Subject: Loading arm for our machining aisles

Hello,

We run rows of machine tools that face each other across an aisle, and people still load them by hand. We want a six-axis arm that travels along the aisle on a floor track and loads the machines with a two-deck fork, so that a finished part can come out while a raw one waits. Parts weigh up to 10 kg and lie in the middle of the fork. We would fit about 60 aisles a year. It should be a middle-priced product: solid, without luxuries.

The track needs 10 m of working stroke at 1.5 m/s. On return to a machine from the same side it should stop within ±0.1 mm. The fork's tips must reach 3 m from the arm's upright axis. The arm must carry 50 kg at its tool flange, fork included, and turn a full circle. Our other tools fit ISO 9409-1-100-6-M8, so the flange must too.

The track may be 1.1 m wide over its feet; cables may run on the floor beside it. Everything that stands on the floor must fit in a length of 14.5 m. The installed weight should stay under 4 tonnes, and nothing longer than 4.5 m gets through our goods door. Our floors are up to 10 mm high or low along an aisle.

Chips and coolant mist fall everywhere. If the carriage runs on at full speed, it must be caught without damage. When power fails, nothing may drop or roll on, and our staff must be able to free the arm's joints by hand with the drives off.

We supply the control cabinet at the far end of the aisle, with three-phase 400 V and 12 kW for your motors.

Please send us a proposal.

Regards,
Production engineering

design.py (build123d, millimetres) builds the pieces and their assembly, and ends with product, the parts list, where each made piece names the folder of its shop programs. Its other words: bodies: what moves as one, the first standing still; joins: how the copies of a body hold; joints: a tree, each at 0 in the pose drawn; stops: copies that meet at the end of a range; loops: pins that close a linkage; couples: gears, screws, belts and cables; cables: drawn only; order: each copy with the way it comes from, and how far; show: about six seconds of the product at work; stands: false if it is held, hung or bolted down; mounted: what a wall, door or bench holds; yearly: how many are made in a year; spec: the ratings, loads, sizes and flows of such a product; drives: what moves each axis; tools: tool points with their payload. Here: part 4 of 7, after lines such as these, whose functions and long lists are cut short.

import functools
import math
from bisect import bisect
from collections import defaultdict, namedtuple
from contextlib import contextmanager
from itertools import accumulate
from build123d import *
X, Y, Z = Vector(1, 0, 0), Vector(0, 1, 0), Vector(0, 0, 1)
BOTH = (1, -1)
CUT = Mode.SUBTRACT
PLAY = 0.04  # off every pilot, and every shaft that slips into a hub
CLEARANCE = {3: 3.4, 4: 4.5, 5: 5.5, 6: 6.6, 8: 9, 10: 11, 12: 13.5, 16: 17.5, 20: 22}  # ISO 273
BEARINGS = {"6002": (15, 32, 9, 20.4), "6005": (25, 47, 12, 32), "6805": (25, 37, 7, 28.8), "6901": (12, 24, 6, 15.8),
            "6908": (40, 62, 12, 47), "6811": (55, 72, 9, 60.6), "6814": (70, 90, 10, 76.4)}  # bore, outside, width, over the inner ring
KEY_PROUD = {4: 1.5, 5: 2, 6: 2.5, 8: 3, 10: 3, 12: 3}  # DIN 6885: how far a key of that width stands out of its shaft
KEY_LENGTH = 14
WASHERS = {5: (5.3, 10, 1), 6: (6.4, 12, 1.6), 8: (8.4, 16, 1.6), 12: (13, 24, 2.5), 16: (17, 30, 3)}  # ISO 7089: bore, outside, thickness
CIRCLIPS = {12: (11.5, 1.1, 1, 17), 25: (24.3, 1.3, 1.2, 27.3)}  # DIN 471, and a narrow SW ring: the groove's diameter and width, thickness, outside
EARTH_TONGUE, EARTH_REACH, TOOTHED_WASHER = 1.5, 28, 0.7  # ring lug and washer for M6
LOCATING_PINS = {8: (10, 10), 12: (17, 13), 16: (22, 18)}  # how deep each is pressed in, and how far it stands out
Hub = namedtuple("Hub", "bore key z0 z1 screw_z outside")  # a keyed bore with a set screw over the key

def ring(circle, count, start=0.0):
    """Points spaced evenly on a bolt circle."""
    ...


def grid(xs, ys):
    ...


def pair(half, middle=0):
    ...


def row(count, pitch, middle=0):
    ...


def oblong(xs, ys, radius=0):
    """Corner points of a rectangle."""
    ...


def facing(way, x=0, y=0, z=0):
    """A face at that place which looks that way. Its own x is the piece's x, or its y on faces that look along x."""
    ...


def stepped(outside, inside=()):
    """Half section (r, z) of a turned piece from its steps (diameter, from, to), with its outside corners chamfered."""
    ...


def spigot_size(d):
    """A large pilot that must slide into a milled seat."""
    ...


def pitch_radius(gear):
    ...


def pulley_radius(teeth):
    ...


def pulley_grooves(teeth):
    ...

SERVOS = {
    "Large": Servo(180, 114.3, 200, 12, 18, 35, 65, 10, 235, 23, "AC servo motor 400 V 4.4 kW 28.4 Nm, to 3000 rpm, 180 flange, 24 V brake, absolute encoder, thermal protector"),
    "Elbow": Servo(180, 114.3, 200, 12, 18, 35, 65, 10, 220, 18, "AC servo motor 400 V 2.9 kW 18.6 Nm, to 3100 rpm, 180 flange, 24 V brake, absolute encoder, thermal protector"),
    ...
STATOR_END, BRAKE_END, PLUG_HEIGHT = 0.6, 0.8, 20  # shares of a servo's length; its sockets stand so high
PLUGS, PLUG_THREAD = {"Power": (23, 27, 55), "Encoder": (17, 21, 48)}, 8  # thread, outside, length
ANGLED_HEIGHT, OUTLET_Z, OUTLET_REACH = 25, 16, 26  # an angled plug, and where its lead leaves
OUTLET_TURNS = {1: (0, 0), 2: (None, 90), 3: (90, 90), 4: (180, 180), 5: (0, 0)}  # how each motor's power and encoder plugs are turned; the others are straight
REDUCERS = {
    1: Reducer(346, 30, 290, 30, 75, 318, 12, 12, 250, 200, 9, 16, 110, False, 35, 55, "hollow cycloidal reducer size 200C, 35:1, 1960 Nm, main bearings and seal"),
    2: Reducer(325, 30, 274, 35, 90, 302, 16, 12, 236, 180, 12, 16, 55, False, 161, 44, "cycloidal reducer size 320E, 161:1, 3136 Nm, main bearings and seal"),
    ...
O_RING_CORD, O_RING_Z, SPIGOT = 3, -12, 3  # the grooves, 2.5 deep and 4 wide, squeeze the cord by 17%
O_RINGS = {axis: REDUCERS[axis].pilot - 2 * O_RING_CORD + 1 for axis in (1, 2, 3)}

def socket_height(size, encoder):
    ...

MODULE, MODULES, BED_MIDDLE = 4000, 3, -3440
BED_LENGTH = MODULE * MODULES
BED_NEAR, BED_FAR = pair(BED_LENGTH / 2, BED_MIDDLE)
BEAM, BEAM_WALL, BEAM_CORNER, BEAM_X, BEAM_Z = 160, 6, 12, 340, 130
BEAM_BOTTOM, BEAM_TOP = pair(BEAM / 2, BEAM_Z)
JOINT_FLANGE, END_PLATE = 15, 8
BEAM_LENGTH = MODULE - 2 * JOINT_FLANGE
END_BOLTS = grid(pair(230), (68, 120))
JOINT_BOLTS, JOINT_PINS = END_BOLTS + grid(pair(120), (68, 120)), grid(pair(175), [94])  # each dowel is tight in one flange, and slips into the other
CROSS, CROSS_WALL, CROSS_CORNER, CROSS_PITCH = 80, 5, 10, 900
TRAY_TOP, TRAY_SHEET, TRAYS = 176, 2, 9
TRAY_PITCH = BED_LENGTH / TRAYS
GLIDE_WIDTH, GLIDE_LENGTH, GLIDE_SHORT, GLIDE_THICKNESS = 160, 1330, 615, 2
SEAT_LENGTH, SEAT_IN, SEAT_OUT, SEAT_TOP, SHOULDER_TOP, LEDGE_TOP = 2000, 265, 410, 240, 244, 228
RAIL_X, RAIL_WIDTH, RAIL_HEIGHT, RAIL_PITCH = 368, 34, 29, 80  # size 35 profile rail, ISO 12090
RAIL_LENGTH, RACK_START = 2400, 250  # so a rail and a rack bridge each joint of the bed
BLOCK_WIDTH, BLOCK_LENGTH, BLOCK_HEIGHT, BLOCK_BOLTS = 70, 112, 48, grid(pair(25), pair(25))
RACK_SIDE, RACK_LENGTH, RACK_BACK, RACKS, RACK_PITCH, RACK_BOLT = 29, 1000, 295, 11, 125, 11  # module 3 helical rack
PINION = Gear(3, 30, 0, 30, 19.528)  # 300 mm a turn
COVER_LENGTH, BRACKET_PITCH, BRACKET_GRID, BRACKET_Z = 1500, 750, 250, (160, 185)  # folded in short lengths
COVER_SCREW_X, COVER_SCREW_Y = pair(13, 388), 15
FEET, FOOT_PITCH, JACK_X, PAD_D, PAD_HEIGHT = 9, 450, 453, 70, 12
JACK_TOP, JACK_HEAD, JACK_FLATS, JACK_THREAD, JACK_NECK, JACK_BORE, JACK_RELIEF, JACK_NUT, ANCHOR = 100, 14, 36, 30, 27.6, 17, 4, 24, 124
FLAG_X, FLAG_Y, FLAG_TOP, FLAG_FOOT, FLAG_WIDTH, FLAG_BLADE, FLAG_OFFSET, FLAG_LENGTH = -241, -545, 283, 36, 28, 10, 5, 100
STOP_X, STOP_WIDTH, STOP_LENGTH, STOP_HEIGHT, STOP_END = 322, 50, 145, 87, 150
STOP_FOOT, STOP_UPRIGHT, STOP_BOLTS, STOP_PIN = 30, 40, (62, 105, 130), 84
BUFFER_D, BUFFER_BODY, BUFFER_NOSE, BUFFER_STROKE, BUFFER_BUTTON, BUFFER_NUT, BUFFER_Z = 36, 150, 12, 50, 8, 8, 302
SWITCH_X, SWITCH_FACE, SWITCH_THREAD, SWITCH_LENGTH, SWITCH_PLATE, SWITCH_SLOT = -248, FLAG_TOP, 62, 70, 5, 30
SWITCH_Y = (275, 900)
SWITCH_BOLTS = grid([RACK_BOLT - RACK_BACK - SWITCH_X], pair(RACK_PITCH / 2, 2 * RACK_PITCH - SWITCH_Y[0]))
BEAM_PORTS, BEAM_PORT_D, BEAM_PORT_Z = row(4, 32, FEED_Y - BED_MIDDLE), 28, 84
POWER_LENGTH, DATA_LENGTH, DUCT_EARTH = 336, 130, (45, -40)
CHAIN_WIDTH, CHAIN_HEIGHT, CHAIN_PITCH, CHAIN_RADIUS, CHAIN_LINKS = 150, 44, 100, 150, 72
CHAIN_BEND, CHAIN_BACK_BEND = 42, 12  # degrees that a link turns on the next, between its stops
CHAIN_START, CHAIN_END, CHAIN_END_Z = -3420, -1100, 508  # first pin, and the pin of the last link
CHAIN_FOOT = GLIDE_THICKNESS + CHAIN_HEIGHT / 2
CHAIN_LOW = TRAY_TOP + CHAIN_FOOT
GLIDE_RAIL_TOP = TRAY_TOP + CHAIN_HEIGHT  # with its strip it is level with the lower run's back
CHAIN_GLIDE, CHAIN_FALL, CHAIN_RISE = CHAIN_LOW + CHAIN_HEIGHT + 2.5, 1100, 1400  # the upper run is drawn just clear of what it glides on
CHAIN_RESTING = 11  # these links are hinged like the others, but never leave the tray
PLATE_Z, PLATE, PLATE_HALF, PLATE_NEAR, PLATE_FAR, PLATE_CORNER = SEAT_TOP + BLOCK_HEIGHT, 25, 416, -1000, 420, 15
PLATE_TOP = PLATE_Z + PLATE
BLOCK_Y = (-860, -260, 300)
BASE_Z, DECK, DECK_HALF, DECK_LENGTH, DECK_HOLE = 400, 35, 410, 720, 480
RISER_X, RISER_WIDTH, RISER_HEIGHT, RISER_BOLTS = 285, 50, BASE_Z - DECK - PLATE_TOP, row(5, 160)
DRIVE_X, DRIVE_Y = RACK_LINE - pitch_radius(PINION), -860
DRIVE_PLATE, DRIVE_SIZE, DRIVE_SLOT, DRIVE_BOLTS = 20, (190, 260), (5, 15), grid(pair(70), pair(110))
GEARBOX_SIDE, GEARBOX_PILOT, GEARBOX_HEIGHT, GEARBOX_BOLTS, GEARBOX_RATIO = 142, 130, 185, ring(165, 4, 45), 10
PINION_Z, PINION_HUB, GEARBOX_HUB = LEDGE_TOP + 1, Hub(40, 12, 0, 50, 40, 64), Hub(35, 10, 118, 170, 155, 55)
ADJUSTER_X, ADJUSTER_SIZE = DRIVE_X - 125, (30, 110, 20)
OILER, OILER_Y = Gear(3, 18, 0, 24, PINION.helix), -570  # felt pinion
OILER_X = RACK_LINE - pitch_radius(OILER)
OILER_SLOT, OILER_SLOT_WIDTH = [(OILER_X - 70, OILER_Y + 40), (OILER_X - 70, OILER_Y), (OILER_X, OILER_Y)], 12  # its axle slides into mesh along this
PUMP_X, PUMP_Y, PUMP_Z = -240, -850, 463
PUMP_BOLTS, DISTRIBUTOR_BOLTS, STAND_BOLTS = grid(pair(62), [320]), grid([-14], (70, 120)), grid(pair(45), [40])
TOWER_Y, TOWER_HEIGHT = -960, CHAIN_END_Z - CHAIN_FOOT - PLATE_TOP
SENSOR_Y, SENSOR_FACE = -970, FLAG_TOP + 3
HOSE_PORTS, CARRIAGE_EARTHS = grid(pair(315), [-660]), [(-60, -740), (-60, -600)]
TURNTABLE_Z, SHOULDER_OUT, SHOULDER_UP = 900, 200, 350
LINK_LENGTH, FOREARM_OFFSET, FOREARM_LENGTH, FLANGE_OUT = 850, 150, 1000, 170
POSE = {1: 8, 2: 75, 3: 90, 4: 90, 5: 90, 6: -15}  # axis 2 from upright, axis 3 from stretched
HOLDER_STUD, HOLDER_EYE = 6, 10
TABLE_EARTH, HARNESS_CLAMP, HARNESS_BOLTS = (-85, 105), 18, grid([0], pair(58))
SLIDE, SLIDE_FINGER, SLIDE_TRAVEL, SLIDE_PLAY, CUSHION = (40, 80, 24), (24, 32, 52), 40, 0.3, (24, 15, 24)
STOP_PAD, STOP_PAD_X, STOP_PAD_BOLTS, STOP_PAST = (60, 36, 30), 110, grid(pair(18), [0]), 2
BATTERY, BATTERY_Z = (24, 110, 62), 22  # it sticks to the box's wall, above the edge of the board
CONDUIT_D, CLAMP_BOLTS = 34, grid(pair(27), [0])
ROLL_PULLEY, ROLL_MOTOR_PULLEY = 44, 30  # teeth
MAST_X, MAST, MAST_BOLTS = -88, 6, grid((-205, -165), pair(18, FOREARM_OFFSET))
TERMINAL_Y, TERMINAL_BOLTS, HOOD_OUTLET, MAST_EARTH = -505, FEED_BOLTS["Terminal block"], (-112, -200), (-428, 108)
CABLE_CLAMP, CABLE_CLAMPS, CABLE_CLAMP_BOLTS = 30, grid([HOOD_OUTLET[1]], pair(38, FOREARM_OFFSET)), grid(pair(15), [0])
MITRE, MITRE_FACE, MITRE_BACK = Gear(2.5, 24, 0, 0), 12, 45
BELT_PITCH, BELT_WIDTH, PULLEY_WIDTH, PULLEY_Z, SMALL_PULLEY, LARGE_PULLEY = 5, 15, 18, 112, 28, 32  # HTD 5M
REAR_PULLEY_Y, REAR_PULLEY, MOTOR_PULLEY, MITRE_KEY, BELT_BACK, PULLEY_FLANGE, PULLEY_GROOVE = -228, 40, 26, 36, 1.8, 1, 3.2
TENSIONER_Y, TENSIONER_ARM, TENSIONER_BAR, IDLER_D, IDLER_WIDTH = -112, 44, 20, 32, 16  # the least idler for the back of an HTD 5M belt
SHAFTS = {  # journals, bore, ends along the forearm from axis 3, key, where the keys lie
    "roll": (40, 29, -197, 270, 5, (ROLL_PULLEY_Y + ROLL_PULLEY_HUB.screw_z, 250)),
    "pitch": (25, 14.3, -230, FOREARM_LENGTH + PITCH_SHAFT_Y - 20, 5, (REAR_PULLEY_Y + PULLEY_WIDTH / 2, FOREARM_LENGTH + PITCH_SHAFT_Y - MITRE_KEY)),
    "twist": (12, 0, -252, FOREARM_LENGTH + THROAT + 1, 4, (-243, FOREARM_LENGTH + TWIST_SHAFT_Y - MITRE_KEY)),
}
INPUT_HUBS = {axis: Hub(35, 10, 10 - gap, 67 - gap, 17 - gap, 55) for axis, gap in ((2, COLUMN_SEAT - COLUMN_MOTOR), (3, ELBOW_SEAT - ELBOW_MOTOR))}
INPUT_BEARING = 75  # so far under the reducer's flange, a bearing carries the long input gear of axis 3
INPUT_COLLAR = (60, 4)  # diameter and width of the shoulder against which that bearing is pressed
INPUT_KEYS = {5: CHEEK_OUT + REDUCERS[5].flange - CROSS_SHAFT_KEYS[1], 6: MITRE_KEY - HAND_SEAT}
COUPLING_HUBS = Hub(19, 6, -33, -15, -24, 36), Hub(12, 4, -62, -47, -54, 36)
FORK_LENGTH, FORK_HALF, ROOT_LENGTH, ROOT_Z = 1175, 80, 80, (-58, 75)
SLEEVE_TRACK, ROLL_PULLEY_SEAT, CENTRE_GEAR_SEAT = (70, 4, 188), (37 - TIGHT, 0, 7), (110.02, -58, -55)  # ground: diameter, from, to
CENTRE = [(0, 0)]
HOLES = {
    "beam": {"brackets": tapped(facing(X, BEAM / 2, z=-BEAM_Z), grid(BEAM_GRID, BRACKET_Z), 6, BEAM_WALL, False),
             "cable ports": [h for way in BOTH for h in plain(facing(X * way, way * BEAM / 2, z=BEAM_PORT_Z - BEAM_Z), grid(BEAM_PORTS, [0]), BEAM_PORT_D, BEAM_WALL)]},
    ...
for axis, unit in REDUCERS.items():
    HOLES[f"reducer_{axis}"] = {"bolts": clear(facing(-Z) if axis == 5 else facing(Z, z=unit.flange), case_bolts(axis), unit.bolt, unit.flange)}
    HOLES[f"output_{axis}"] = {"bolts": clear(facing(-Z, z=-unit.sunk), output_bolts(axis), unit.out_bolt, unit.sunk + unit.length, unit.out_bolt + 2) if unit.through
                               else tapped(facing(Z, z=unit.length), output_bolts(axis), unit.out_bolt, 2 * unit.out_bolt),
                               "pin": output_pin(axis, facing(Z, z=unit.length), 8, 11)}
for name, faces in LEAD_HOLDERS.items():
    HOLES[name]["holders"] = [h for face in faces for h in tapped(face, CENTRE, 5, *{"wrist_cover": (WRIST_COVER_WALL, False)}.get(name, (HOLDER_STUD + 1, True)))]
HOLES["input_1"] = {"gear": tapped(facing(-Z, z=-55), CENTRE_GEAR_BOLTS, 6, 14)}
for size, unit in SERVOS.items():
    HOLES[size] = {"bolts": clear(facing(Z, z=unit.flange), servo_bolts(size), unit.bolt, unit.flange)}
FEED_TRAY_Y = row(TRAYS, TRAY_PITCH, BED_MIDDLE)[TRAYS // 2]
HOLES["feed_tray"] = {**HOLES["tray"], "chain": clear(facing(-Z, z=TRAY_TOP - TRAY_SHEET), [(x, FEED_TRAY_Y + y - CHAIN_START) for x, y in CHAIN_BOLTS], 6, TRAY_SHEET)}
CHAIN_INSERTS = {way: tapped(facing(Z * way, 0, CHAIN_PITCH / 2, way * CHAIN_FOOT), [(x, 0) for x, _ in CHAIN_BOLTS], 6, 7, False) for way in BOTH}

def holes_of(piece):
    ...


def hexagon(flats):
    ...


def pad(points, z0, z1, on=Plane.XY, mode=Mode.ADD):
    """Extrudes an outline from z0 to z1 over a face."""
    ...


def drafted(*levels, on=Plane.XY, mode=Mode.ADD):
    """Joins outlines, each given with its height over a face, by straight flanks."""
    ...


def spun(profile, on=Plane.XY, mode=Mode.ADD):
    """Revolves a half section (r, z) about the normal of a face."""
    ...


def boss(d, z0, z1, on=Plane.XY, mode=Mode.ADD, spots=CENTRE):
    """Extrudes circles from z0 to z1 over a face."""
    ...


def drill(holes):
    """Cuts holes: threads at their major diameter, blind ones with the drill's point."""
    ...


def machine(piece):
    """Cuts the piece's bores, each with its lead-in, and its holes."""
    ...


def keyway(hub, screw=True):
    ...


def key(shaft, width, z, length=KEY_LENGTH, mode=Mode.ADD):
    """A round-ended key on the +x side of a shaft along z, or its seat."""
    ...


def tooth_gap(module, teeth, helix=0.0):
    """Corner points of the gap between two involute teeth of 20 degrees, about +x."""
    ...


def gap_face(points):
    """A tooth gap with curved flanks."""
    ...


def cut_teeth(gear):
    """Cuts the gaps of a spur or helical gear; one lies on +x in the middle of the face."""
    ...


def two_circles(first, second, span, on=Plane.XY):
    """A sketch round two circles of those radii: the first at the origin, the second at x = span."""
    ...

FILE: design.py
def make_buffer_plunger():
    neck = BUFFER_NOSE + BUFFER_STROKE
    with BuildPart() as piece:
        spun(stepped([(12, 0, neck), (25, neck, neck + BUFFER_BUTTON)]))
    return piece.part


def make_stop_pad():
    """The steel plate on which it is cast, and which the screws clamp, is drawn as one with it."""
    with BuildPart() as piece:
        pad(oblong(pair(STOP_PAD[0] / 2), pair(STOP_PAD[1] / 2), 4), 0, STOP_PAD[2])
        machine("stop_pad")
    return piece.part


def make_stop_cushion():
    with BuildPart() as piece:
        pad(oblong(pair(CUSHION[0] / 2), pair(CUSHION[1] / 2)), 0, CUSHION[2])
    return piece.part


def make_circlip(shaft):
    groove, _, thickness, outside = CIRCLIPS[shaft]
    with BuildPart() as piece:
        spun(oblong((groove / 2, outside / 2), (0, thickness)))
        pad(oblong((-outside, 0), pair(1)), 0, thickness, mode=CUT)
    return piece.part


# ================================================================ bought: track
def make_rail():
    half = [(RAIL_WIDTH / 2, 0), (RAIL_WIDTH / 2, 9), (12, 14), (12, 17), (RAIL_WIDTH / 2, 22), (RAIL_WIDTH / 2, 26), (14, RAIL_HEIGHT)]
    with BuildPart() as piece:
        pad(half + [(-x, z) for x, z in half[::-1]], *pair(RAIL_LENGTH / 2), Plane.XZ)
        spots = [(h.at.X, h.at.Y) for h in holes_of("rail")]
        boss(14, RAIL_HEIGHT - 12, RAIL_HEIGHT, mode=CUT, spots=spots)
        boss(CLEARANCE[8], 0, RAIL_HEIGHT, mode=CUT, spots=spots)
    return piece.part


def make_guide_block():
    half = [(18, 7), (18, 10), (12.05, 15), (12.05, 16.98), (17.05, 21.98), (17.05, 26.02), (14.02, RAIL_HEIGHT + 0.05)]
    with BuildPart() as piece:
        pad(oblong(pair(34), (7.5, BLOCK_HEIGHT - 1)), *pair(BLOCK_LENGTH / 2), Plane.XZ)
        pad(oblong(pair(BLOCK_WIDTH / 2), (7.5, BLOCK_HEIGHT)), *pair(40), Plane.XZ)
        pad(half + [(-x, z) for x, z in half[::-1]], *pair(BLOCK_LENGTH), Plane.XZ, CUT)
        machine("guide_block")
    return piece.part


def make_chain_link(end=0):
    """A lug on each pin runs in a window of the next link, and limits the bend both ways. end: the side on which an end link has its foot."""
    r, p, half = CHAIN_HEIGHT / 2, CHAIN_PITCH, CHAIN_WIDTH / 2
    lug = [(p, 0), *((p + 15 * math.cos(math.radians(a)), 15 * math.sin(math.radians(a))) for a in pair(15))]
    window = [(0, 0), *((17 * math.cos(math.radians(a)), 17 * math.sin(math.radians(a))) for a in (-15 - CHAIN_BACK_BEND, 15, 15 + CHAIN_BEND))]
    eye = [(x, z) for x, z in ring(CHAIN_HEIGHT, 16, 90) if x < 1e-6]
    with BuildPart() as piece:
        pad(oblong((r + 1, p - r - 1), pair(r)), -half, half, Plane.YZ)
        if end:
            pad(oblong(pair(18, p / 2), (0, end * CHAIN_FOOT)), -half, half, Plane.YZ)
        for x0, x1 in ((-62, -22), (-19, 19), (22, 62)):
            pad(oblong((0, p), pair(r - 5)), x0, x1, Plane.YZ, CUT)
        for way in BOTH:
            pad(eye + [(r + 1, -r), (r + 1, r)], way * (half - 6), way * half, Plane.YZ)
            pad([(p - y, z) for y, z in eye + [(r + 1, -r), (r + 1, r)]], way * (half - 13), way * (half - 6.3), Plane.YZ)
            boss(14, way * (half - 7), way * (half - 1), Plane.YZ, spots=[(p, 0)])
            pad(lug, way * (half - 7), way * (half - 3), Plane.YZ)
            boss(14.3, way * (half - 7), way * half, Plane.YZ, CUT)
            pad(window, way * (half - 7), way * (half - 2), Plane.YZ, CUT)
        if end:
            drill(CHAIN_INSERTS[end])
    return piece.part


def make_gearbox():
    half, motor = GEARBOX_SIDE / 2, SERVOS["Large"]
    with BuildPart() as piece:
        spun(stepped([(GEARBOX_PILOT - PLAY, -12, 0), (138, 0, 140)]))
        pad(oblong(pair(half), pair(half), 10), 0, 15)
        pad(oblong(pair(half), pair(half), 6), 140, GEARBOX_HEIGHT - 15)
        pad(oblong(pair(motor.side / 2), pair(motor.side / 2), 18), GEARBOX_HEIGHT - 15, GEARBOX_HEIGHT)
        spun([(0, -12), (20.02, -12), (20.02, 19.9), (55, 19.9), (55, 99), (27.55, 99), (27.55, 172), (motor.pilot / 2, 172), (motor.pilot / 2, GEARBOX_HEIGHT), (0, GEARBOX_HEIGHT)], mode=CUT)
        boss(10, 0, half, facing(X, z=GEARBOX_HUB.screw_z), CUT)
        machine("gearbox")
    return piece.part


def make_gearbox_shaft():
    end = PINION_Z + 1 - PLATE_TOP - DRIVE_PLATE
    with BuildPart() as piece:
        spun(stepped([(PINION_HUB.bore - PLAY, end, end + PINION_HUB.z1 - 1), (48, end + PINION_HUB.z1 - 1, -12.1), (39.96, -12.1, 20), (108, 20, 98)]))
        boss(20.1, 60, 98, mode=CUT)
        key(PINION_HUB.bore, PINION_HUB.key, end + 24, 40)
        machine("gearbox_shaft")
    return piece.part


def make_gearbox_input():
    with BuildPart() as piece:
        spun(stepped([(20, 61, 99), (55, 99, 170)], [(0, 61, 118), (35, 118, 170)]))
        keyway(GEARBOX_HUB)
    return piece.part


def make_oiler_pinion():
    with BuildPart() as piece:
        spun(oblong((6.05, pitch_radius(OILER) + OILER.module), (0, OILER.z1)))
        cut_teeth(OILER)
    return piece.part


def make_oiler_axle():
    top = PLATE_Z - PINION_Z - 3
    with BuildPart() as piece:
        spun(stepped([(20, -4, -0.2), (12, -0.2, OILER.z1 + 0.2), (20, OILER.z1 + 0.2, top), (10, top, top + PLATE + 12)]))
    return piece.part


def make_pump():
    with BuildPart() as piece:
        pad(oblong(pair(72), (-4, 0)), 300, 340)
        pad(oblong(pair(53), (-105, -4), 8), 290, 390)
        machine("pump")
    return piece.part


def make_oil_tank():
    with BuildPart() as piece:
        pad(oblong(pair(53), (-105, -4), 14), PUMP_Z - PLATE_TOP, 290)
        fillet(piece.edges().group_by(Axis.Z)[0], 8)
    return piece.part


def make_distributor():
    with BuildPart() as piece:
        pad(oblong(pair(22, DISTRIBUTOR_BOLTS[0][0]), (-20, 0)), 60, 130)
        machine("distributor")
    return piece.part


def make_proximity_switch():
    with BuildPart() as piece:
        spun(stepped([(18, 0, SWITCH_THREAD), (12, SWITCH_THREAD, SWITCH_LENGTH)]))
    return piece.part


# ================================================================ bought: servo motors; the flange's face is z = 0, the shaft points to -z
def octagon(side):
    return [(x * a, y * b) for a, b in ((1, 1), (-1, 1), (-1, -1), (1, -1)) for x, y in ((side / 2, side / 5), (side / 5, side / 2))[::a * b]]


def socket_face(size, kind):
    """Where a socket's thread begins."""
    return facing(Y, 0, SERVOS[size].side / 2 + PLUG_HEIGHT - PLUG_THREAD, socket_height(size, kind == "Encoder"))


def motor_socket(size, kind):
    boss(PLUGS[kind][0] + 3, PLUG_THREAD - PLUG_HEIGHT, -1, socket_face(size, kind))
    boss(PLUGS[kind][0], -1, PLUG_THREAD, socket_face(size, kind))


def make_motor_plug(kind):
    d, outside, length = PLUGS[kind]
    with BuildPart() as piece:
        spun(stepped([(outside, 0, 18), (outside - 3, 18, length)], [(d, 0, PLUG_THREAD), (0, PLUG_THREAD, length)]))
    return piece.part


def make_angled_plug(kind):
    """Its head swivels on its coupling nut; they are drawn as one."""
    d, outside, _ = PLUGS[kind]
    with BuildPart() as piece:
        boss(0.6 * outside, 0, OUTLET_REACH, facing(X, z=OUTLET_Z))
        spun(stepped([(outside, 0, ANGLED_HEIGHT)]))
        boss(d, 0, PLUG_THREAD, mode=CUT)
    return piece.part


def make_stator(size):
    """Flange, housing and winding, with the power socket."""
    unit = SERVOS[size]
    end, journal, bore = STATOR_END * unit.length, unit.shaft / 2 + 0.02, 0.26 * unit.side
    with BuildPart() as piece:
        pad(oblong(pair(unit.side / 2), pair(unit.side / 2), 0.12 * unit.side), 0, unit.flange)
        pad(octagon(unit.side), unit.flange, end)
        boss(unit.pilot - PLAY, -SPIGOT, 0)
        motor_socket(size, "Power")
        spun([(0, -3), (journal, -3), (journal, 16), (bore, 16), (bore, end - 10), (10.05, end - 10), (10.05, end), (0, end)], mode=CUT)
        machine(size)
    return piece.part


def make_rotor(size):
    """Shaft, key, magnets, brake disc and code disc."""
    unit = SERVOS[size]
    end, brake = STATOR_END * unit.length, BRAKE_END * unit.length
    with BuildPart() as piece:
        spun(stepped([(unit.shaft - PLAY, -unit.reach, 16.2), (0.52 * unit.side - 2, 16.2, end - 10.2), (20, end - 10.2, end + 1), (0.6 * unit.side, end + 1, end + 7),
                      (20, end + 7, brake + 6), (44, brake + 6, brake + 9)]))
        key(unit.shaft, unit.key, -unit.reach / 2 - 3, unit.reach - 12)
    return piece.part


def make_brake(size):
    """Spring-applied, released by 24 V."""
    unit = SERVOS[size]
    z0, z1 = STATOR_END * unit.length, BRAKE_END * unit.length
    with BuildPart() as piece:
        pad(octagon(unit.side - 3), z0, z1)
        boss(0.6 * unit.side + 4, z0, z0 + 7.5, mode=CUT)
        boss(24, z0, z1, mode=CUT)
    return piece.part


def make_encoder(size):
    """The rear cap, with the absolute encoder's head and its socket."""
    unit = SERVOS[size]
    z0 = BRAKE_END * unit.length
    with BuildPart() as piece:
        drafted((octagon(unit.side), z0), (octagon(unit.side), unit.length - 8), (octagon(unit.side - 14), unit.length))
        motor_socket(size, "Encoder")
        boss(0.6 * unit.side, z0, unit.length - 6, mode=CUT)
        pad(oblong(pair(10), (8, 26)), z0 + 10, unit.length - 5)
    return piece.part


# ================================================================ bought: reducers; the case's flange lies on z = 0, the output looks to +z
def make_reducer_case(axis):
    unit = REDUCERS[axis]
    pilot, nose, bore = spigot_size(unit.pilot), unit.length - 7, unit.out / 2 + 0.03
    with BuildPart() as piece:
        spun(stepped([(pilot, -unit.sunk, 0), (unit.outside, 0, unit.flange), (pilot, unit.flange, nose)], [(2 * bore, -unit.sunk, nose)]))
        boss(unit.out + 10.2, 2, unit.flange, mode=CUT)
        if axis <= 3:
            spun(oblong((unit.pilot / 2 - O_RING_CORD + 0.5, unit.pilot), pair(2, O_RING_Z)), mode=CUT)
        machine(f"reducer_{axis}")
    return piece.part


def make_reducer_output(axis):
    unit = REDUCERS[axis]
    with BuildPart() as piece:
        spun(stepped([(unit.out - PLAY, -unit.sunk, 2.05), (unit.out + 10, 2.05, unit.flange - 0.05), (unit.out - PLAY, unit.flange - 0.05, unit.length - 7),
                      (spigot_size(unit.out), unit.length - 7, unit.length)],
                     [(unit.bore + 0.06, -unit.sunk, unit.length - 8), ({1: 70.2, 4: 36}.get(axis, 0), unit.length - 8, unit.length)]))
        boss(unit.bore + 6.2, 3, 9, mode=CUT)
        if axis == 1:
            boss(SLEEVE_TRACK[0] + 2 * O_RING_CORD - 1, unit.length - 4, unit.length, mode=CUT)
        machine(f"output_{axis}")
    return piece.part


def make_reducer_input(axis):
    """The centre gear's tube, the wave generator, or the input shaft."""
    unit = REDUCERS[axis]
    d, start = unit.bore - PLAY, {1: -55}.get(axis, -unit.sunk)
    with BuildPart() as piece:
        spun(stepped([(d, start, 3.1), (d + 6, 3.1, 8.9), (d, 8.9, unit.length - 10)], [({1: 76, 4: SHAFTS["roll"][0]}.get(axis, 0), start, unit.length - 10)]))
        if axis == 4:
            keyway(Hub(SHAFTS["roll"][0], 5, start, 10, 0, d), screw=False)
        if axis in INPUT_KEYS:
            boss(15 - PLAY, INPUT_KEYS[axis] - 9, start)
            key(15, 5, INPUT_KEYS[axis])
        machine(f"input_{axis}")
    return piece.part


def make_input_gear(axis):
    """Comes with the reducer, and is keyed on the motor's shaft."""
    hub = INPUT_HUBS[axis]
    with BuildPart() as piece:
        journal, (collar, width) = BEARINGS["6811"][2] - INPUT_BEARING, INPUT_COLLAR
        carried = [(hub.outside, hub.z0, -INPUT_BEARING - width), (collar, -INPUT_BEARING - width, -INPUT_BEARING), (hub.outside, -INPUT_BEARING, journal), (hub.outside - PLAY, journal, 25)]
        spun(stepped([(hub.outside - PLAY, hub.z0, 25)] if axis == 2 else carried, [(hub.bore, hub.z0, hub.z1), (0, hub.z1, 25)]))
        keyway(hub)
    return piece.part


# ================================================================ bought: stock gears, pulleys, belts
def mitre_hub(bore):
    return Hub(bore, 4 if bore < 15 else 5, 15, MITRE_BACK, MITRE_KEY + 3, 42)


def make_mitre_gear(bore):
    """The apex of its pitch cone is the origin; the curve of its teeth is left off."""
    m, s, cone = MITRE.module, math.sqrt(0.5), pitch_radius(MITRE) * math.sqrt(2)
    small = 1 - MITRE_FACE / cone
    tip, root = ((cone + m) * s, (cone - m) * s), ((cone - 2 * m) * s, (cone + 2 * m) * s)
    back = [Vector(x * s, y, (2 * cone - x) * s) for x, y in tooth_gap(m, MITRE.teeth / s)]
    gap = Solid.make_loft([gap_face([p * f for p in back]).outer_wire() for f in (small - 0.04, 1.04)], ruled=True)
    with BuildPart() as piece:
        spun([(bore / 2, small * root[1]), (small * root[0], small * root[1]), (small * tip[0], small * tip[1]), tip, root, (21, root[1]), (21, MITRE_BACK), (bore / 2, MITRE_BACK)])
        add(Compound([gap.rotate(Axis.Z, 360 * k / MITRE.teeth) for k in range(MITRE.teeth)]), clean=False, mode=CUT)
        keyway(mitre_hub(bore))
    return piece.part


def pulley_hub(teeth, bore):
    return Hub(bore, 6 if bore == 19 else 5, 0, PULLEY_WIDTH, PULLEY_WIDTH / 2, 2 * pulley_radius(teeth))


def make_pulley(teeth, bore):
    """Only one of each pair has flanges, so that the belt slides off the other."""
    r, w = pulley_radius(teeth), PULLEY_WIDTH
    with BuildPart() as piece:
        boss(2 * r, 0, w)
        boss(PULLEY_GROOVE, 0, w, mode=CUT, spots=pulley_grooves(teeth))
        for z in (0, w - PULLEY_FLANGE) * (teeth in (LARGE_PULLEY, REAR_PULLEY, ROLL_MOTOR_PULLEY)):
            boss(2 * r + 6, z, z + PULLEY_FLANGE)
        boss(bore, 0, w, mode=CUT)
        keyway(pulley_hub(teeth, bore))
    return piece.part


def make_belt(first, second, span):
    """The belt's back; its teeth are left off."""
    with BuildPart() as piece:
        extrude(two_circles(pulley_radius(first) + BELT_BACK, pulley_radius(second) + BELT_BACK, span), BELT_WIDTH)
        extrude(two_circles(pulley_radius(first) + 0.02, pulley_radius(second) + 0.02, span), BELT_WIDTH, both=True, mode=CUT)
    return piece.part


def make_idler_stud():
    with BuildPart() as piece:
        spun(stepped([(8, -12, 0), (13, 0, 0.9), (10, 0.9, IDLER_WIDTH + 1.1), (13, IDLER_WIDTH + 1.1, IDLER_WIDTH + 3)]))
        pad(hexagon(4), IDLER_WIDTH - 1, IDLER_WIDTH + 3, mode=CUT)
    return piece.part


def make_coupling():
    """Its bellows takes what offset is left between motor 6 and the twist shaft."""
    motor, shaft = COUPLING_HUBS
    with BuildPart() as piece:
        spun(stepped([(motor.outside, shaft.z0, motor.z1)], [(shaft.bore, shaft.z0, shaft.z1), (27, shaft.z1, motor.z0), (motor.bore, motor.z0, motor.z1)]))
        for z in row(4, 3.2, (shaft.z1 + motor.z0) / 2):
            spun(oblong((14.5, motor.outside), pair(0.8, z)), mode=CUT)
        keyway(motor)
        keyway(shaft)
    return piece.part


# ================================================================ bought: electrics
def make_heavy_plug():
    """Bulkhead housing with its hood latched on; the cable leaves downward."""
    with BuildPart() as piece:
        pad(oblong(pair(22), pair(71), 4), 0, 4)
        pad(oblong(pair(17), pair(55), 2), -22, 0)
        drafted((oblong(pair(21.5), pair(60), 5), 4), (oblong(pair(20), pair(57), 8), 95))
        boss(34, 50, 84, facing(-Y, z=62))
        machine("heavy_socket")
    return piece.part


def make_round_plug():
    with BuildPart() as piece:
        spun(stepped([(20, -16, 0), (30, 0, 26), (24, 26, 58)]))
    return piece.part


def make_push_button():
    """The button lies 6 below the rim of its guard collar."""
    with BuildPart() as piece:
        spun(stepped([(16, -28, 0), (24, 0, 12)], [(0, -28, 3), (19, 3, 12)]))
        boss(13, 3, 6)
    return piece.part


def make_pilot_light():
    with BuildPart() as piece:
        spun(stepped([(16, -28, 0), (20, 0, 3), (13, 3, 6)]))
    return piece.part


def make_key_switch():
    """Drawn with its key taken out."""
    with BuildPart() as piece:
        spun(stepped([(16, -28, 0), (20, 0, 8)]))
        pad(oblong(pair(3.5), pair(0.8)), -8, 8, mode=CUT)
    return piece.part


def make_brake_battery():
    """Cells and charger are drawn as one."""
    with BuildPart() as piece:
        pad(oblong(pair(BATTERY[0] / 2), pair(BATTERY[1] / 2), 3), 0, BATTERY[2])
    return piece.part


def make_conduit_clamp():
    """Its halves, the rib that lies in a groove of the conduit, and the star that grips the leads are drawn as one plain bore."""
    with BuildPart() as piece:
        pad(oblong(pair(36), pair(22), 6), 0, 42)
        boss(CONDUIT_D, *pair(22), facing(Y, z=21), CUT)
        machine("conduit_clamp")
    return piece.part


def make_conduit_bush():
    with BuildPart() as piece:
        spun(stepped([(47, -12, -5), (44, -5, 0), (56, 0, 16)], [(CONDUIT_D + 2, -12, 16)]))
    return piece.part


def make_grommet():
    with BuildPart() as piece:
        spun(stepped([(29.6, -7.5, -6), (BEAM_PORT_D, -6, 0), (31, 0, 1.5)], [(24, -7.5, 1.5)]))
    return piece.part


def make_gland():
    with BuildPart() as piece:
        spun(stepped([(16, -9, 0), (20, 0, 22)], [(8, -9, 22)]))
        pad(hexagon(20), 0, 4)
        boss(8, 0, 4, mode=CUT)
    return piece.part


def make_cable_clamp():
    with BuildPart() as piece:
        pad(oblong(pair(20), pair(6), 2), 0, CABLE_CLAMP)
        pad(oblong(pair(9), pair(5, MAST_X - MAST - HOOD_OUTLET[0]), 4), *pair(6), Plane.XZ, CUT)
        machine("cable_clamp")
    return piece.part


def make_cable_holder():
    with BuildPart() as piece:
        boss(5, -HOLDER_STUD, 1)
        pad(oblong(pair(6), (1, HOLDER_EYE + 6), 2), *pair(5), Plane.YZ)
        boss(5, *pair(5), facing(X, z=HOLDER_EYE), CUT)
    return piece.part


def make_harness_clamp():
    """Turns the harness with the column, so that it twists below, and no lead is pulled."""
    with BuildPart() as piece:
        boss(72, 0, HARNESS_CLAMP)
        pad(oblong(pair(9), pair(HARNESS_BOLTS[1][1] + 9), 5), 0, 6)
        boss(56, 0, HARNESS_CLAMP, mode=CUT)
        machine("harness_clamp")
    return piece.part


def make_earth_lug():
    with BuildPart() as piece:
        boss(12, 0, EARTH_TONGUE)
        pad(oblong((0, 14), pair(4)), 0, EARTH_TONGUE)
        pad(oblong(pair(4), (0, 8), 3), 12, EARTH_REACH, Plane.YZ)
        boss(6.4, 0, EARTH_TONGUE, mode=CUT)
    return piece.part


def make_terminal_block():
    with BuildPart() as piece:
        pad(oblong(pair(49), pair(42)), 0, 6)
        pad(oblong(pair(30), pair(42)), 6, 62)
        pad(oblong(pair(30), pair(36)), 0, 2, mode=CUT)
        machine("Terminal block")
    return piece.part


def make_power_terminals():
    """A row of terminals between two end clamps, on a rail TH 35 of IEC 60715."""
    with BuildPart() as piece:
        pad(oblong(pair(17.5), pair(POWER_LENGTH / 2 + 16)), 0, 6)
        pad([(-28, 6), (28, 6), (28, 40), (18, 55), (-18, 55), (-28, 40)], *pair(POWER_LENGTH / 2), Plane.XZ)
        machine("Power terminals")
    return piece.part


def make_data_coupler():
    """Housing and hood are drawn as one."""
    with BuildPart() as piece:
        pad(oblong(pair(25), pair(DATA_LENGTH / 2 + 16), 5), 0, 6)
        pad(oblong(pair(22), pair(DATA_LENGTH / 2), 5), 6, 64)
        machine("Data coupler")
    return piece.part


def make_photo_eye():
    """Looks down past the fork's tip for a part."""
    with BuildPart() as piece:
        pad([(FORK_LENGTH + x, z, 3) for x, z in ((-40, 28), (10, 28), (48, 8), (62, 32), (16, 56), (-5, 56), (-5, 42), (-40, 42))], 0, 16)
        machine("photo_eye")
    return piece.part


# ================================================================ assembly: where each copy stands, what it moves with, and how it comes in
PLACES, BODIES, JOINS, ORDER, FASTENERS = defaultdict(list), defaultdict(list), [], [], {}
OPEN_GROUPS = [ORDER]
FLIP, ABOUT_TURN, QUARTER = Rot(180, 0, 0), Rot(0, 0, 180), Rot(0, 0, 90)
SIDES = (Location(), ABOUT_TURN)

BASE = Pos(0, 0, BASE_Z)
COLUMN = Pos(0, 0, TURNTABLE_Z) * Rot(0, 0, POSE[1])
LINK = COLUMN * Pos(0, SHOULDER_OUT, SHOULDER_UP) * Rot(90 - POSE[2], 0, 0)
ELBOW = LINK * Pos(0, LINK_LENGTH, 0) * Rot(-POSE[3], 0, 0)
WRIST = ELBOW * Pos(0, FOREARM_LENGTH, FOREARM_OFFSET) * Rot(0, POSE[4], 0)
HAND = WRIST * Rot(POSE[5], 0, 0)
TOOL = HAND * Pos(0, FLANGE_OUT, 0) * Rot(0, POSE[6], 0)


def point(frame, x=0, y=0, z=0):
    return [round(v, 4) for v in (frame * Pos(x, y, z)).position]


def heading(frame, way=Z):
    return [round(v, 7) for v in (frame * Pos(way)).position - frame.position]


def stand(name, body, *places):
    """Adds copies of a piece to a body, and gives their names."""
    names = [f"{name}-{len(PLACES[name]) + k + 1}" for k in range(len(places))]
    PLACES[name] += places
    BODIES[body] += names
    return names


def step(names, way, travel):
    OPEN_GROUPS[-1].append({"put": names, "from": list(way), "travel": travel})
    return names


def put(name, body, places, way=Z, travel=60):
    """Copies that come in together, from a way given in the first one's own axes."""
    places = places if isinstance(places, list) else [places]
    return step(stand(name, body, *places), heading(places[0], way), travel)


def put_each(name, body, places, way=Z, travel=60):
    return [put(name, body, place, way, travel)[0] for place in places]


@contextmanager
def group(name, way, travel):
    """What is built aside, and then comes in as one."""
    OPEN_GROUPS.append([])
    yield
    steps = OPEN_GROUPS.pop()
    OPEN_GROUPS[-1].append({"group": name, "steps": steps})
    step([f"@{name}"], way, travel)


def join(firsts, seconds, how):
    JOINS.extend([a, b, how] for a in firsts for b in seconds)


def fastener(kind, d, length):
    name = f"{kind} screw {'M' * (kind != 'Tapping')}{d}x{length}"
    FASTENERS[name] = (kind, d, length)
    return name


def mouths(frames, holes):
    """Where a screw's head bears at each hole."""
    return [frame * Plane(h.at + h.along * h.sunk, z_dir=-h.along).location for frame in (frames if isinstance(frames, list) else [frames]) for h in holes]


def screws(kind, d, length, body, frames, holes, put=put):
    return put(fastener(kind, d, length), body, mouths(frames, holes), Z, length + 2)


def lock(hub, body, frame, travel=15):
    """The set screw that bears on a hub's key."""
    put(fastener("Set", 5, 6), body, frame * facing(X, hub.bore / 2 + KEY_PROUD[hub.key] + 6, 0, hub.screw_z).location, Z, travel)


def seal_holes(name, holder, body, frame, holes, depths):
    """Ribbed rubber, pushed so deep into each hole."""
    for place, depth in zip(mouths(frame, holes), depths):
        join(holder, put(name, body, place * Pos(0, 0, -depth), Z, depth + 32), "press")


def toward(mouth, centre):
    """The mouth of a hole, turned so that its x points at the parallel axis through the centre."""
    out, way = Vector(heading(mouth)), centre.position - mouth.position
    return Plane(mouth.position, x_dir=way - out * way.dot(out), z_dir=out).location


def clock(link, body, frame, holes, pilots=CENTRE):
    """The pilot centres the piece that a link meets; a diamond pin clocks it, and takes up the scatter of the hole's radius."""
    join(link, put("Diamond pin 8", body, [toward(mouth, frame * Pos(*pilot)) for mouth, pilot in zip(mouths(frame, holes), pilots)], Z, 25), "press")


def locate(holder, body, frame, holes):
    """A round dowel places the piece that comes on; a diamond pin clocks it, and takes up the scatter of the holes' distance."""
    d, (first, second) = round(holes[0].d), mouths(frame, holes)
    shank, head = LOCATING_PINS[d]
    join(holder, put(f"Dowel {d}x{shank + head}", body, first * Pos(0, 0, -shank), Z, 25) + put(f"Diamond pin {d}", body, toward(second, first), Z, 25), "press")


def washed(d, length, body, frames, holes, put=put):
    """Cap screws on washers, where their heads would sink into cast aluminium."""
    seats = mouths(frames, holes)
    put(f"Washer M{d}", body, seats, Z, 10)
    put(fastener("Cap", d, length), body, [place * Pos(0, 0, WASHERS[d][2]) for place in seats], Z, length + 2)


LEAD_ENDS = {}
PLUG_WAYS = {1: ((-Y * 14, Z * 110, -Y * 300), (-Y * 300,)), 2: ((-Y * 120, X * 52, -Y * 400), (-Y * 10, -X * 120))}


def plug_in(axis, body):
    """A motor's two plugs. Those inside the column come in by its arch and the window of the bay."""
    size, place, *_ = MOTORS[axis]
    for encoder, (kind, turn) in enumerate(zip(PLUGS, OUTLET_TURNS.get(axis, (None, None)))):
        plug = place * socket_face(size, kind).location * Rot(0, 0, turn or 0)
        names = put(f"{kind} plug" if turn is None else f"Angled {kind.lower()} plug", body, plug, Z, PLUG_THREAD + 10)
        LEAD_ENDS[axis, encoder] = body, plug, (0, 0, PLUGS[kind][2], -Z) if turn is None else (OUTLET_REACH, 0, OUTLET_Z, -X)
        if axis in PLUG_WAYS:
            OPEN_GROUPS[-1][-1] = {"put": names, "path": [heading(COLUMN, way) for way in PLUG_WAYS[axis][encoder]]}


EARTHS = {}


def earth(name, body, face, turn=0, length=10):
    """A ring lug under a screw of its own, on bare metal."""
    EARTHS[name] = body, face * Rot(0, 0, turn)
    put("Earth lug", *EARTHS[name], Z, 15)
    put("Toothed washer", body, face * Pos(0, 0, EARTH_TONGUE), Z, 15)
    put(fastener("Cap", 6, length), body, face * Pos(0, 0, EARTH_TONGUE + TOOTHED_WASHER), Z, length + 2)


def lay_keys(d, width, zs, body, frame):
    put(f"Key {width}x{KEY_LENGTH}", body, [frame * Pos(d / 2, 0, z) for z in zs], X, 10)


def bearing(size, housing, shaft, place, way=Z, travel=40):
    """Both rings of a ball bearing; gives the outer and the inner."""
    rings = stand(f"Bearing {size} outer", housing, place), stand(f"Bearing {size} inner", shaft, place)
    step(rings[0] + rings[1], heading(place, way), travel)
    return rings


MOTORS = {}


def servo(axis, size, body, rotor, place, turn=0):
    names = [stand(f"{size} {part}", body, place)[0] for part in ("stator", "brake", "encoder")] + stand(f"{size} rotor", rotor, place * Rot(0, 0, turn))
    MOTORS[axis] = (size, place, names[0], names[3])
    step(names, heading(place), 100)


def reducer(axis, case, output, shaft, place, way=Z, travel=120):
    parts = [("case", case, 0), ("output", output, {**POSE, 2: 90 - POSE[2], 5: 180}[axis]), ("input", shaft, -90 * (axis == 4))]
    step([stand(f"Reducer {axis} {part}", body, place * Rot(0, 0, turn))[0] for part, body, turn in parts if body], heading(place, way), travel)
    if axis <= 3:
        OPEN_GROUPS[-1].append({"put": stand(f"O-ring {O_RINGS[axis]}", case, place * Pos(0, 0, O_RING_Z)), "in_place": "opened"})  # stretched over the pilot


def build_bed():
    """Three welded modules on their jack screws, bolted end to end."""
    for k, middle in enumerate(row(MODULES, MODULE, BED_MIDDLE)):
        module = Pos(0, middle, 0)
        with group(f"module {k + 1}", Z, 300):
            ties = put("Cross member", "frame", [module * Pos(0, y + dy, TRAY_TOP - TRAY_SHEET - CROSS / 2) for y in row(3, TRAY_PITCH) for dy in pair(CROSS_PITCH / 2)])
            beams = put_each("Beam", "frame", [module * side * Pos(BEAM_X, 0, BEAM_Z) for side in SIDES], X)
            join(beams, ties + put_each("Joint flange", "frame", [module * side * facing(-Y, y=-BEAM_LENGTH / 2).location for side in SIDES]), "weld")  # MAG fillets
            for side, beam in zip(SIDES, beams):
                join([beam], put("Foot", "frame", [module * side * Pos(JACK_X, y, 0) * Rot(0, 0, -90) for y in row(FEET, FOOT_PITCH)], Y), "weld")
                join([beam], put_each("Rail seat", "frame", [module * side * Pos(0, y, 0) for y in pair(SEAT_LENGTH / 2)]), "weld")  # stitch fillets along both edges
        if middle == BED_MIDDLE:
            join(beams[:1], put_each("Grommet", "frame", mouths(PLACES["Beam"][-2], HOLES["beam"]["cable ports"]), Z, 10), "press")
    jacks = [Pos(x, middle + y, 0) for middle in row(MODULES, MODULE, BED_MIDDLE) for x, y in grid(pair(JACK_X), row(FEET, FOOT_PITCH))]
    put("Jack screw", "frame", jacks, Z, 130)
    put("Jack nut", "frame", [jack * Pos(0, 0, BEAM_BOTTOM - JACK_NUT) for jack in jacks], -Z, 40)  # run up under the foot, it locks the jack and carries the bed
    pads = put("Floor pad", "frame", jacks, -Z, 20)
    for disc, anchor in zip(pads, put("Anchor", "frame", [jack * Pos(0, 0, ANCHOR) for jack in jacks], Z, ANCHOR)):
        join([disc], [anchor], "glue")  # bonded anchors: the resin fills the pad's hole too, to take the drive's thrust
    put("Lock nut M16", "frame", [jack * Pos(0, 0, JACK_TOP) for jack in jacks], Z, 30)
    joints = [facing(-Y, y=y).location for y in row(MODULES - 1, MODULE, BED_MIDDLE)]
    for k, joint in enumerate(joints, 1):
        for flange, spot in zip((2 * k + 1, 2 * k), JOINT_PINS):
            join([f"Joint flange-{flange}"], put("Dowel 16x40", "frame", joint * Pos(*spot, -20), Z, 40), "press")
    screws("Cap", 16, 55, "frame", joints, HOLES["joint_flange"]["bolts"])
    put("Lock nut M16", "frame", [place * Pos(x, y, -JOINT_FLANGE) * FLIP for place in joints for x, y in JOINT_BOLTS], Z, 30)

def build_guides():
    """Rails, racks, blocks and the tray between them."""
    rails = [Pos(x, y, SEAT_TOP) for x, y in grid(pair(RAIL_X), row(BED_LENGTH // RAIL_LENGTH, RAIL_LENGTH, BED_MIDDLE))]
    put_each("Rail", "frame", rails)
    screws("Cap", 8, 30, "frame", rails, HOLES["rail"]["bolts"])  # each lies against its shoulder: both were milled in one setting
    racks = [Pos(RACK_BACK, y, LEDGE_TOP) for y in row(RACKS, RACK_LENGTH, BED_NEAR + RACK_START + RACKS * RACK_LENGTH / 2)]
    put_each("Rack", "frame", racks, -X)
    screws("Cap", 8, 35, "frame", racks, HOLES["rack"]["bolts"])  # each butt is set to pitch by a short counter-rack, before the dowels' holes are reamed
    for k, bar in enumerate(PLACES["Rail seat"], 1):
        over = [pin for pin in mouths(racks, HOLES["rack"]["pins"]) if bar.orientation.Z == 0 and abs(pin.position.Y - bar.position.Y) < SEAT_LENGTH / 2]
        if over:
            join([f"Rail seat-{k}"], put("Dowel 8x40", "frame", [place * Pos(0, 0, -45) for place in over]), "press")
    covers = [Pos(0, rack.position.Y, 0) for rack in racks]
    put("Rack cover", "frame", covers)
    screws("Button", 5, 8, "frame", covers, HOLES["rack_cover"]["screws"])
    for y in BLOCK_Y:
        put("Guide block", "carriage", [Pos(x, y, SEAT_TOP) for x in pair(RAIL_X)], Y, BED_FAR - y + BLOCK_LENGTH)
    panels, feed = [Pos(0, y, 0) for y in row(TRAYS, TRAY_PITCH, BED_MIDDLE)], TRAYS // 2
    with group("tray", Z, 200):
        trays = [put("Feed tray" if k == feed else "Tray", "frame", panel)[0] for k, panel in enumerate(panels)]
        beds = [(tray, "Glide strip", panel * Pos(0, 0, TRAY_TOP)) for tray, panel in zip(trays[:feed], panels)] + [(trays[feed], "Short glide strip", panels[feed] * Pos(0, 0, TRAY_TOP))]
        for k in range(feed, TRAYS - 1):
            kind, place = ("Short glide", panels[k] * Pos(0, GLIDE_LENGTH - GLIDE_SHORT, 0)) if k == feed else ("Glide", panels[k])
            rail, = put(f"{kind} rail", "frame", place)
            join([rail], [trays[k]], "weld")  # spot welds
            beds.append((rail, f"{kind} strip", place * Pos(0, 0, GLIDE_RAIL_TOP)))
        stations = panels[2:7:2]
        put("Station flag", "frame", [panel * Pos(FLAG_X, FLAG_Y, TRAY_TOP) for panel in stations])
        screws("Button", 6, 12, "frame", stations, HOLES["tray"]["flag"])
    screws("Button", 5, 8, "frame", panels, HOLES["tray"]["screws"])
    for bed, strip, place in beds:
        join(put(strip, "frame", place), [bed], "glue")  # self-adhesive


def build_carriage():
    """Plate, deck, rack drive, oiler and the chain's tower."""
    plate, top, deck = Pos(0, 0, PLATE_Z), Pos(0, 0, PLATE_TOP), Pos(0, 0, BASE_Z - DECK)
    slab = put("Carriage plate", "carriage", plate)
    screws("Cap", 8, 25, "carriage", plate, HOLES["carriage_plate"]["blocks"])
    seal_holes("Lead-through", slab, "carriage", plate, HOLES["carriage_plate"]["hoses"], (-2, -2))
    put("Riser", "carriage", [top * Pos(x, 0, 0) for x in pair(RISER_X)])
    decks = put("Deck", "carriage", deck)
    screws("Cap", 16, 90, "carriage", deck, HOLES["deck"]["bolts"])
    locate(decks, "carriage", deck, HOLES["deck"]["pins"])

    def meshed(gear, x, y, z):
        lead = (z + gear.z1 / 2 - LEDGE_TOP - RACK_SIDE / 2) * math.tan(math.radians(gear.helix))
        return Pos(x, y, z) * Rot(0, 0, 180 / gear.teeth + math.degrees(lead / pitch_radius(gear)))

    drive = top * Pos(DRIVE_X, DRIVE_Y, 0)
    box, pinion = drive * Pos(0, 0, DRIVE_PLATE), meshed(PINION, DRIVE_X, DRIVE_Y, PINION_Z)
    put("Pinion guard", "carriage", plate * Pos(DRIVE_X, DRIVE_Y, 0), -Y, 240)
    screws("Tapping", 4.2, 38, "carriage", plate, HOLES["carriage_plate"]["guard"])
    with group("track drive", Z, 150):
        step(stand("Gearbox", "carriage", box) + stand("Gearbox shaft", "track pinion", Location(box.position, pinion.orientation)) + stand("Gearbox input", "track rotor", box), Z, 50)
        put("Drive plate", "carriage", drive, -Z, 130)
        screws("Cap", 10, 20, "carriage", drive, HOLES["drive_plate"]["gearbox"])
        put("Track pinion", "track pinion", pinion, -Z)
        put("Pinion washer", "track pinion", pinion, -Z)
        put(fastener("Cap", 12, 25), "track pinion", pinion * Pos(0, 0, -6) * FLIP)
        motor = box * Pos(0, 0, GEARBOX_HEIGHT) * QUARTER
        servo(7, "Large", "carriage", "track rotor", motor, -90)
        screws("Cap", 12, 30, "carriage", motor, HOLES["Large"]["bolts"])
        lock(GEARBOX_HUB, "track rotor", box, 60)
    ORDER[-1] = {"put": ["@track drive"], "path": [[-8, 0, 0], [0, 0, 150]]}
    put("Washer M12", "carriage", [box * Pos(x, y, 0) for x, y in DRIVE_BOLTS])
    put(fastener("Cap", 12, 45), "carriage", [box * Pos(x, y, 2.5) for x, y in DRIVE_BOLTS])
    plug_in(7, "carriage")
    adjuster = top * Pos(ADJUSTER_X, DRIVE_Y, 0)
    put("Adjuster", "carriage", adjuster)
    screws("Cap", 8, 35, "carriage", adjuster, HOLES["adjuster"]["bolts"])
    screws("Cap", 8, 60, "carriage", adjuster, HOLES["adjuster"]["pull"])
    screws("Set", 8, 55, "carriage", adjuster * Pos(-10, 0, 0), HOLES["adjuster"]["push"])
    put("Nut M8", "carriage", mouths(adjuster, HOLES["adjuster"]["push"]), Z, 12)
    oiler = meshed(OILER, OILER_X, OILER_Y, PINION_Z + 3)
    ORDER.append({"put": stand("Oiler axle", "carriage", oiler) + stand("Oiler pinion", "oiler", oiler), "path": [[OILER_SLOT[0][0] - OILER_X, 0, 0], [0, 120, 0], [0, 0, 200]]})
    put("Lock nut M10", "carriage", top * Pos(OILER_X, OILER_Y, 0))
    put("Proximity switch", "carriage", Pos(FLAG_X, SENSOR_Y, SENSOR_FACE))
    put("Switch nut", "carriage", top * Pos(FLAG_X, SENSOR_Y, 0))
    pump, tower = top * Pos(PUMP_X, PUMP_Y, 0), top * Pos(0, TOWER_Y, 0) * QUARTER
    put("Pump stand", "carriage", pump * QUARTER)
    screws("Cap", 8, 20, "carriage", pump * QUARTER, HOLES["pump_stand"]["bolts"])
    step(stand("Oil pump", "carriage", pump) + stand("Oil tank", "carriage", pump), -Y, 50)
    screws("Cap", 6, 10, "carriage", pump, HOLES["pump"]["bolts"])
    put("Oil distributor", "carriage", pump, -Y, 30)
    screws("Cap", 6, 25, "carriage", pump, HOLES["distributor"]["bolts"])
    put("Chain tower", "carriage", tower)
    screws("Cap", 8, 20, "carriage", tower, HOLES["chain_tower"]["bolts"])
    for name, spot, turn in zip(("carriage", "to arm"), CARRIAGE_EARTHS, pair(90)):
        earth(name, "carriage", top * Pos(*spot), turn)


@functools.cache
def chain_pins(travel=0):
    """The chain's pins (y, z) with the carriage moved so far: lower run, loop, a sag onto the lower run, and the rise to the tower."""
    def laid(loop):
        end, top = CHAIN_END + travel, CHAIN_LOW + 2 * CHAIN_RADIUS

        def curve(s):
            s -= CHAIN_START - loop
            if s < math.pi * CHAIN_RADIUS:
                return (loop - s, CHAIN_LOW) if s < 0 else (loop - CHAIN_RADIUS * math.sin(s / CHAIN_RADIUS), CHAIN_LOW + CHAIN_RADIUS * (1 - math.cos(s / CHAIN_RADIUS)))
            y = loop + s - math.pi * CHAIN_RADIUS
            fall, rise = (math.cos(math.pi / 2 * min(max(f, 0), 1)) ** 2 for f in ((y - loop) / CHAIN_FALL, (end - y) / CHAIN_RISE))
            return y, CHAIN_GLIDE + (top - CHAIN_GLIDE) * fall * (1 - rise) + (CHAIN_END_Z - CHAIN_GLIDE) * rise

        pins, s = [curve(0)], 0
        while len(pins) < CHAIN_LINKS:
            for _ in range(6):
                s += CHAIN_PITCH - math.dist(curve(s), pins[-1])
            pins.append(curve(s))
        return pins

    loop = -5500 + travel / 2
    for _ in range(5):
        loop += (CHAIN_END + travel - laid(loop)[-1][0]) / 2
    return laid(loop) + [(CHAIN_END + travel + CHAIN_PITCH, CHAIN_END_Z)]


def chain_headings(travel=0):
    pins = chain_pins(travel)
    return [math.degrees(math.atan2(b[1] - a[1], b[0] - a[0])) for a, b in zip(pins, pins[1:])]


CHAIN = [Pos(0, y, z) * Rot(angle, 0, 0) for (y, z), angle in zip(chain_pins(), chain_headings())]
CHAIN_BODIES = ["frame"] * CHAIN_RESTING + [f"chain {k}" for k in range(CHAIN_RESTING, CHAIN_LINKS - 1)] + ["carriage"]


def build_track_fittings():
    """Chain, stops, limit switches and covers."""
    links = [stand({0: "Chain end", CHAIN_LINKS - 1: "Moving chain end"}.get(k, "Chain link"), body, place)[0] for k, (body, place) in enumerate(zip(CHAIN_BODIES, CHAIN))]
    ORDER.extend({"put": [link], "in_place": "opened"} for link in links)  # each link's cheeks snap over the pins of the last
    screws("Cap", 6, 10, "frame", Pos(0, FEED_TRAY_Y, 0), HOLES["feed_tray"]["chain"])
    screws("Button", 6, 12, "carriage", PLACES["Chain tower"], HOLES["chain_tower"]["chain"])
    for side in SIDES:
        end = Pos(0, BED_MIDDLE, 0) * side * Pos(0, -BED_LENGTH / 2, 0)
        stops = [end * Pos(x, STOP_END, SEAT_TOP) * ABOUT_TURN for x in pair(STOP_X)]
        put("End stop", "frame", stops)
        screws("Cap", 12, 55, "frame", stops, HOLES["end_stop"]["bolts"])
        for pin, nose in zip(mouths(stops, HOLES["end_stop"]["pin"]), mouths(stops, HOLES["end_stop"]["buffer"])):
            k = min(enumerate(PLACES["Rail seat"], 1), key=lambda bar: ((bar[1] * Pos(STOP_X, 0, 0)).position - pin.position).length)[0]
            join([f"Rail seat-{k}"], put("Dowel 12x40", "frame", pin * Pos(0, 0, -STOP_FOOT - 20)), "press")
            step(stand("Buffer", "frame", nose) + stand("Buffer plunger", "frame", nose), heading(nose), BUFFER_BODY)
            put("Buffer nut", "frame", nose, Z, 80)
        plate = end * facing(-Y).location
        put("End plate", "frame", plate)
        screws("Cap", 16, 45, "frame", plate, HOLES["end_plate"]["bolts"])
        put("Lock nut M16", "frame", [plate * Pos(x, y, -JOINT_FLANGE) * FLIP for x, y in END_BOLTS], Z, 30)
    for k, (way, y) in enumerate(grid(BOTH, SWITCH_Y), 1):
        spot = Pos(SWITCH_X, BED_MIDDLE + way * (BED_LENGTH / 2 - y), LEDGE_TOP)
        top = spot * Pos(0, 0, SWITCH_PLATE)
        with group(f"end switch {k}", Z, 80):
            put("Switch plate", "frame", top * FLIP if way > 0 else spot)
            put("Proximity switch", "frame", spot * Pos(0, 0, SWITCH_FACE - LEDGE_TOP) * FLIP, -Z)
            put_each("Switch nut", "frame", [top, spot * FLIP])
        put(fastener("Cap", 8, 16), "frame", [top * Pos(x, -way * dy, 0) for x, dy in SWITCH_BOLTS], Z, 20)
    shelf = Pos(0, BED_NEAR - END_PLATE, 0) * Rot(0, 0, -90)
    put("Chain shelf", "frame", shelf, X)
    washed(6, 12, "frame", shelf, HOLES["chain_shelf"]["screws"])
    for side in SIDES:
        run, last = Pos(0, BED_MIDDLE, 0) * side, BED_LENGTH / 2 - 2 * COVER_SCREW_Y
        brackets = [run * Pos(0, min(max(y, -last), last), 0) for y in row(BED_LENGTH // BRACKET_PITCH + 1, BRACKET_PITCH)]
        put("Cover bracket", "frame", brackets, X, 80)
        screws("Button", 6, 12, "frame", brackets, HOLES["cover_bracket"]["screws"])
        covers = [run * Pos(0, y, 0) for y in row(BED_LENGTH // COVER_LENGTH, COVER_LENGTH)]
        ORDER.append({"put": stand("Guide cover", "frame", *covers), "path": [[0, 0, 15], heading(run, X * 100)]})
        screws("Button", 3, 5, "frame", covers, HOLES["guide_cover"]["screws"])
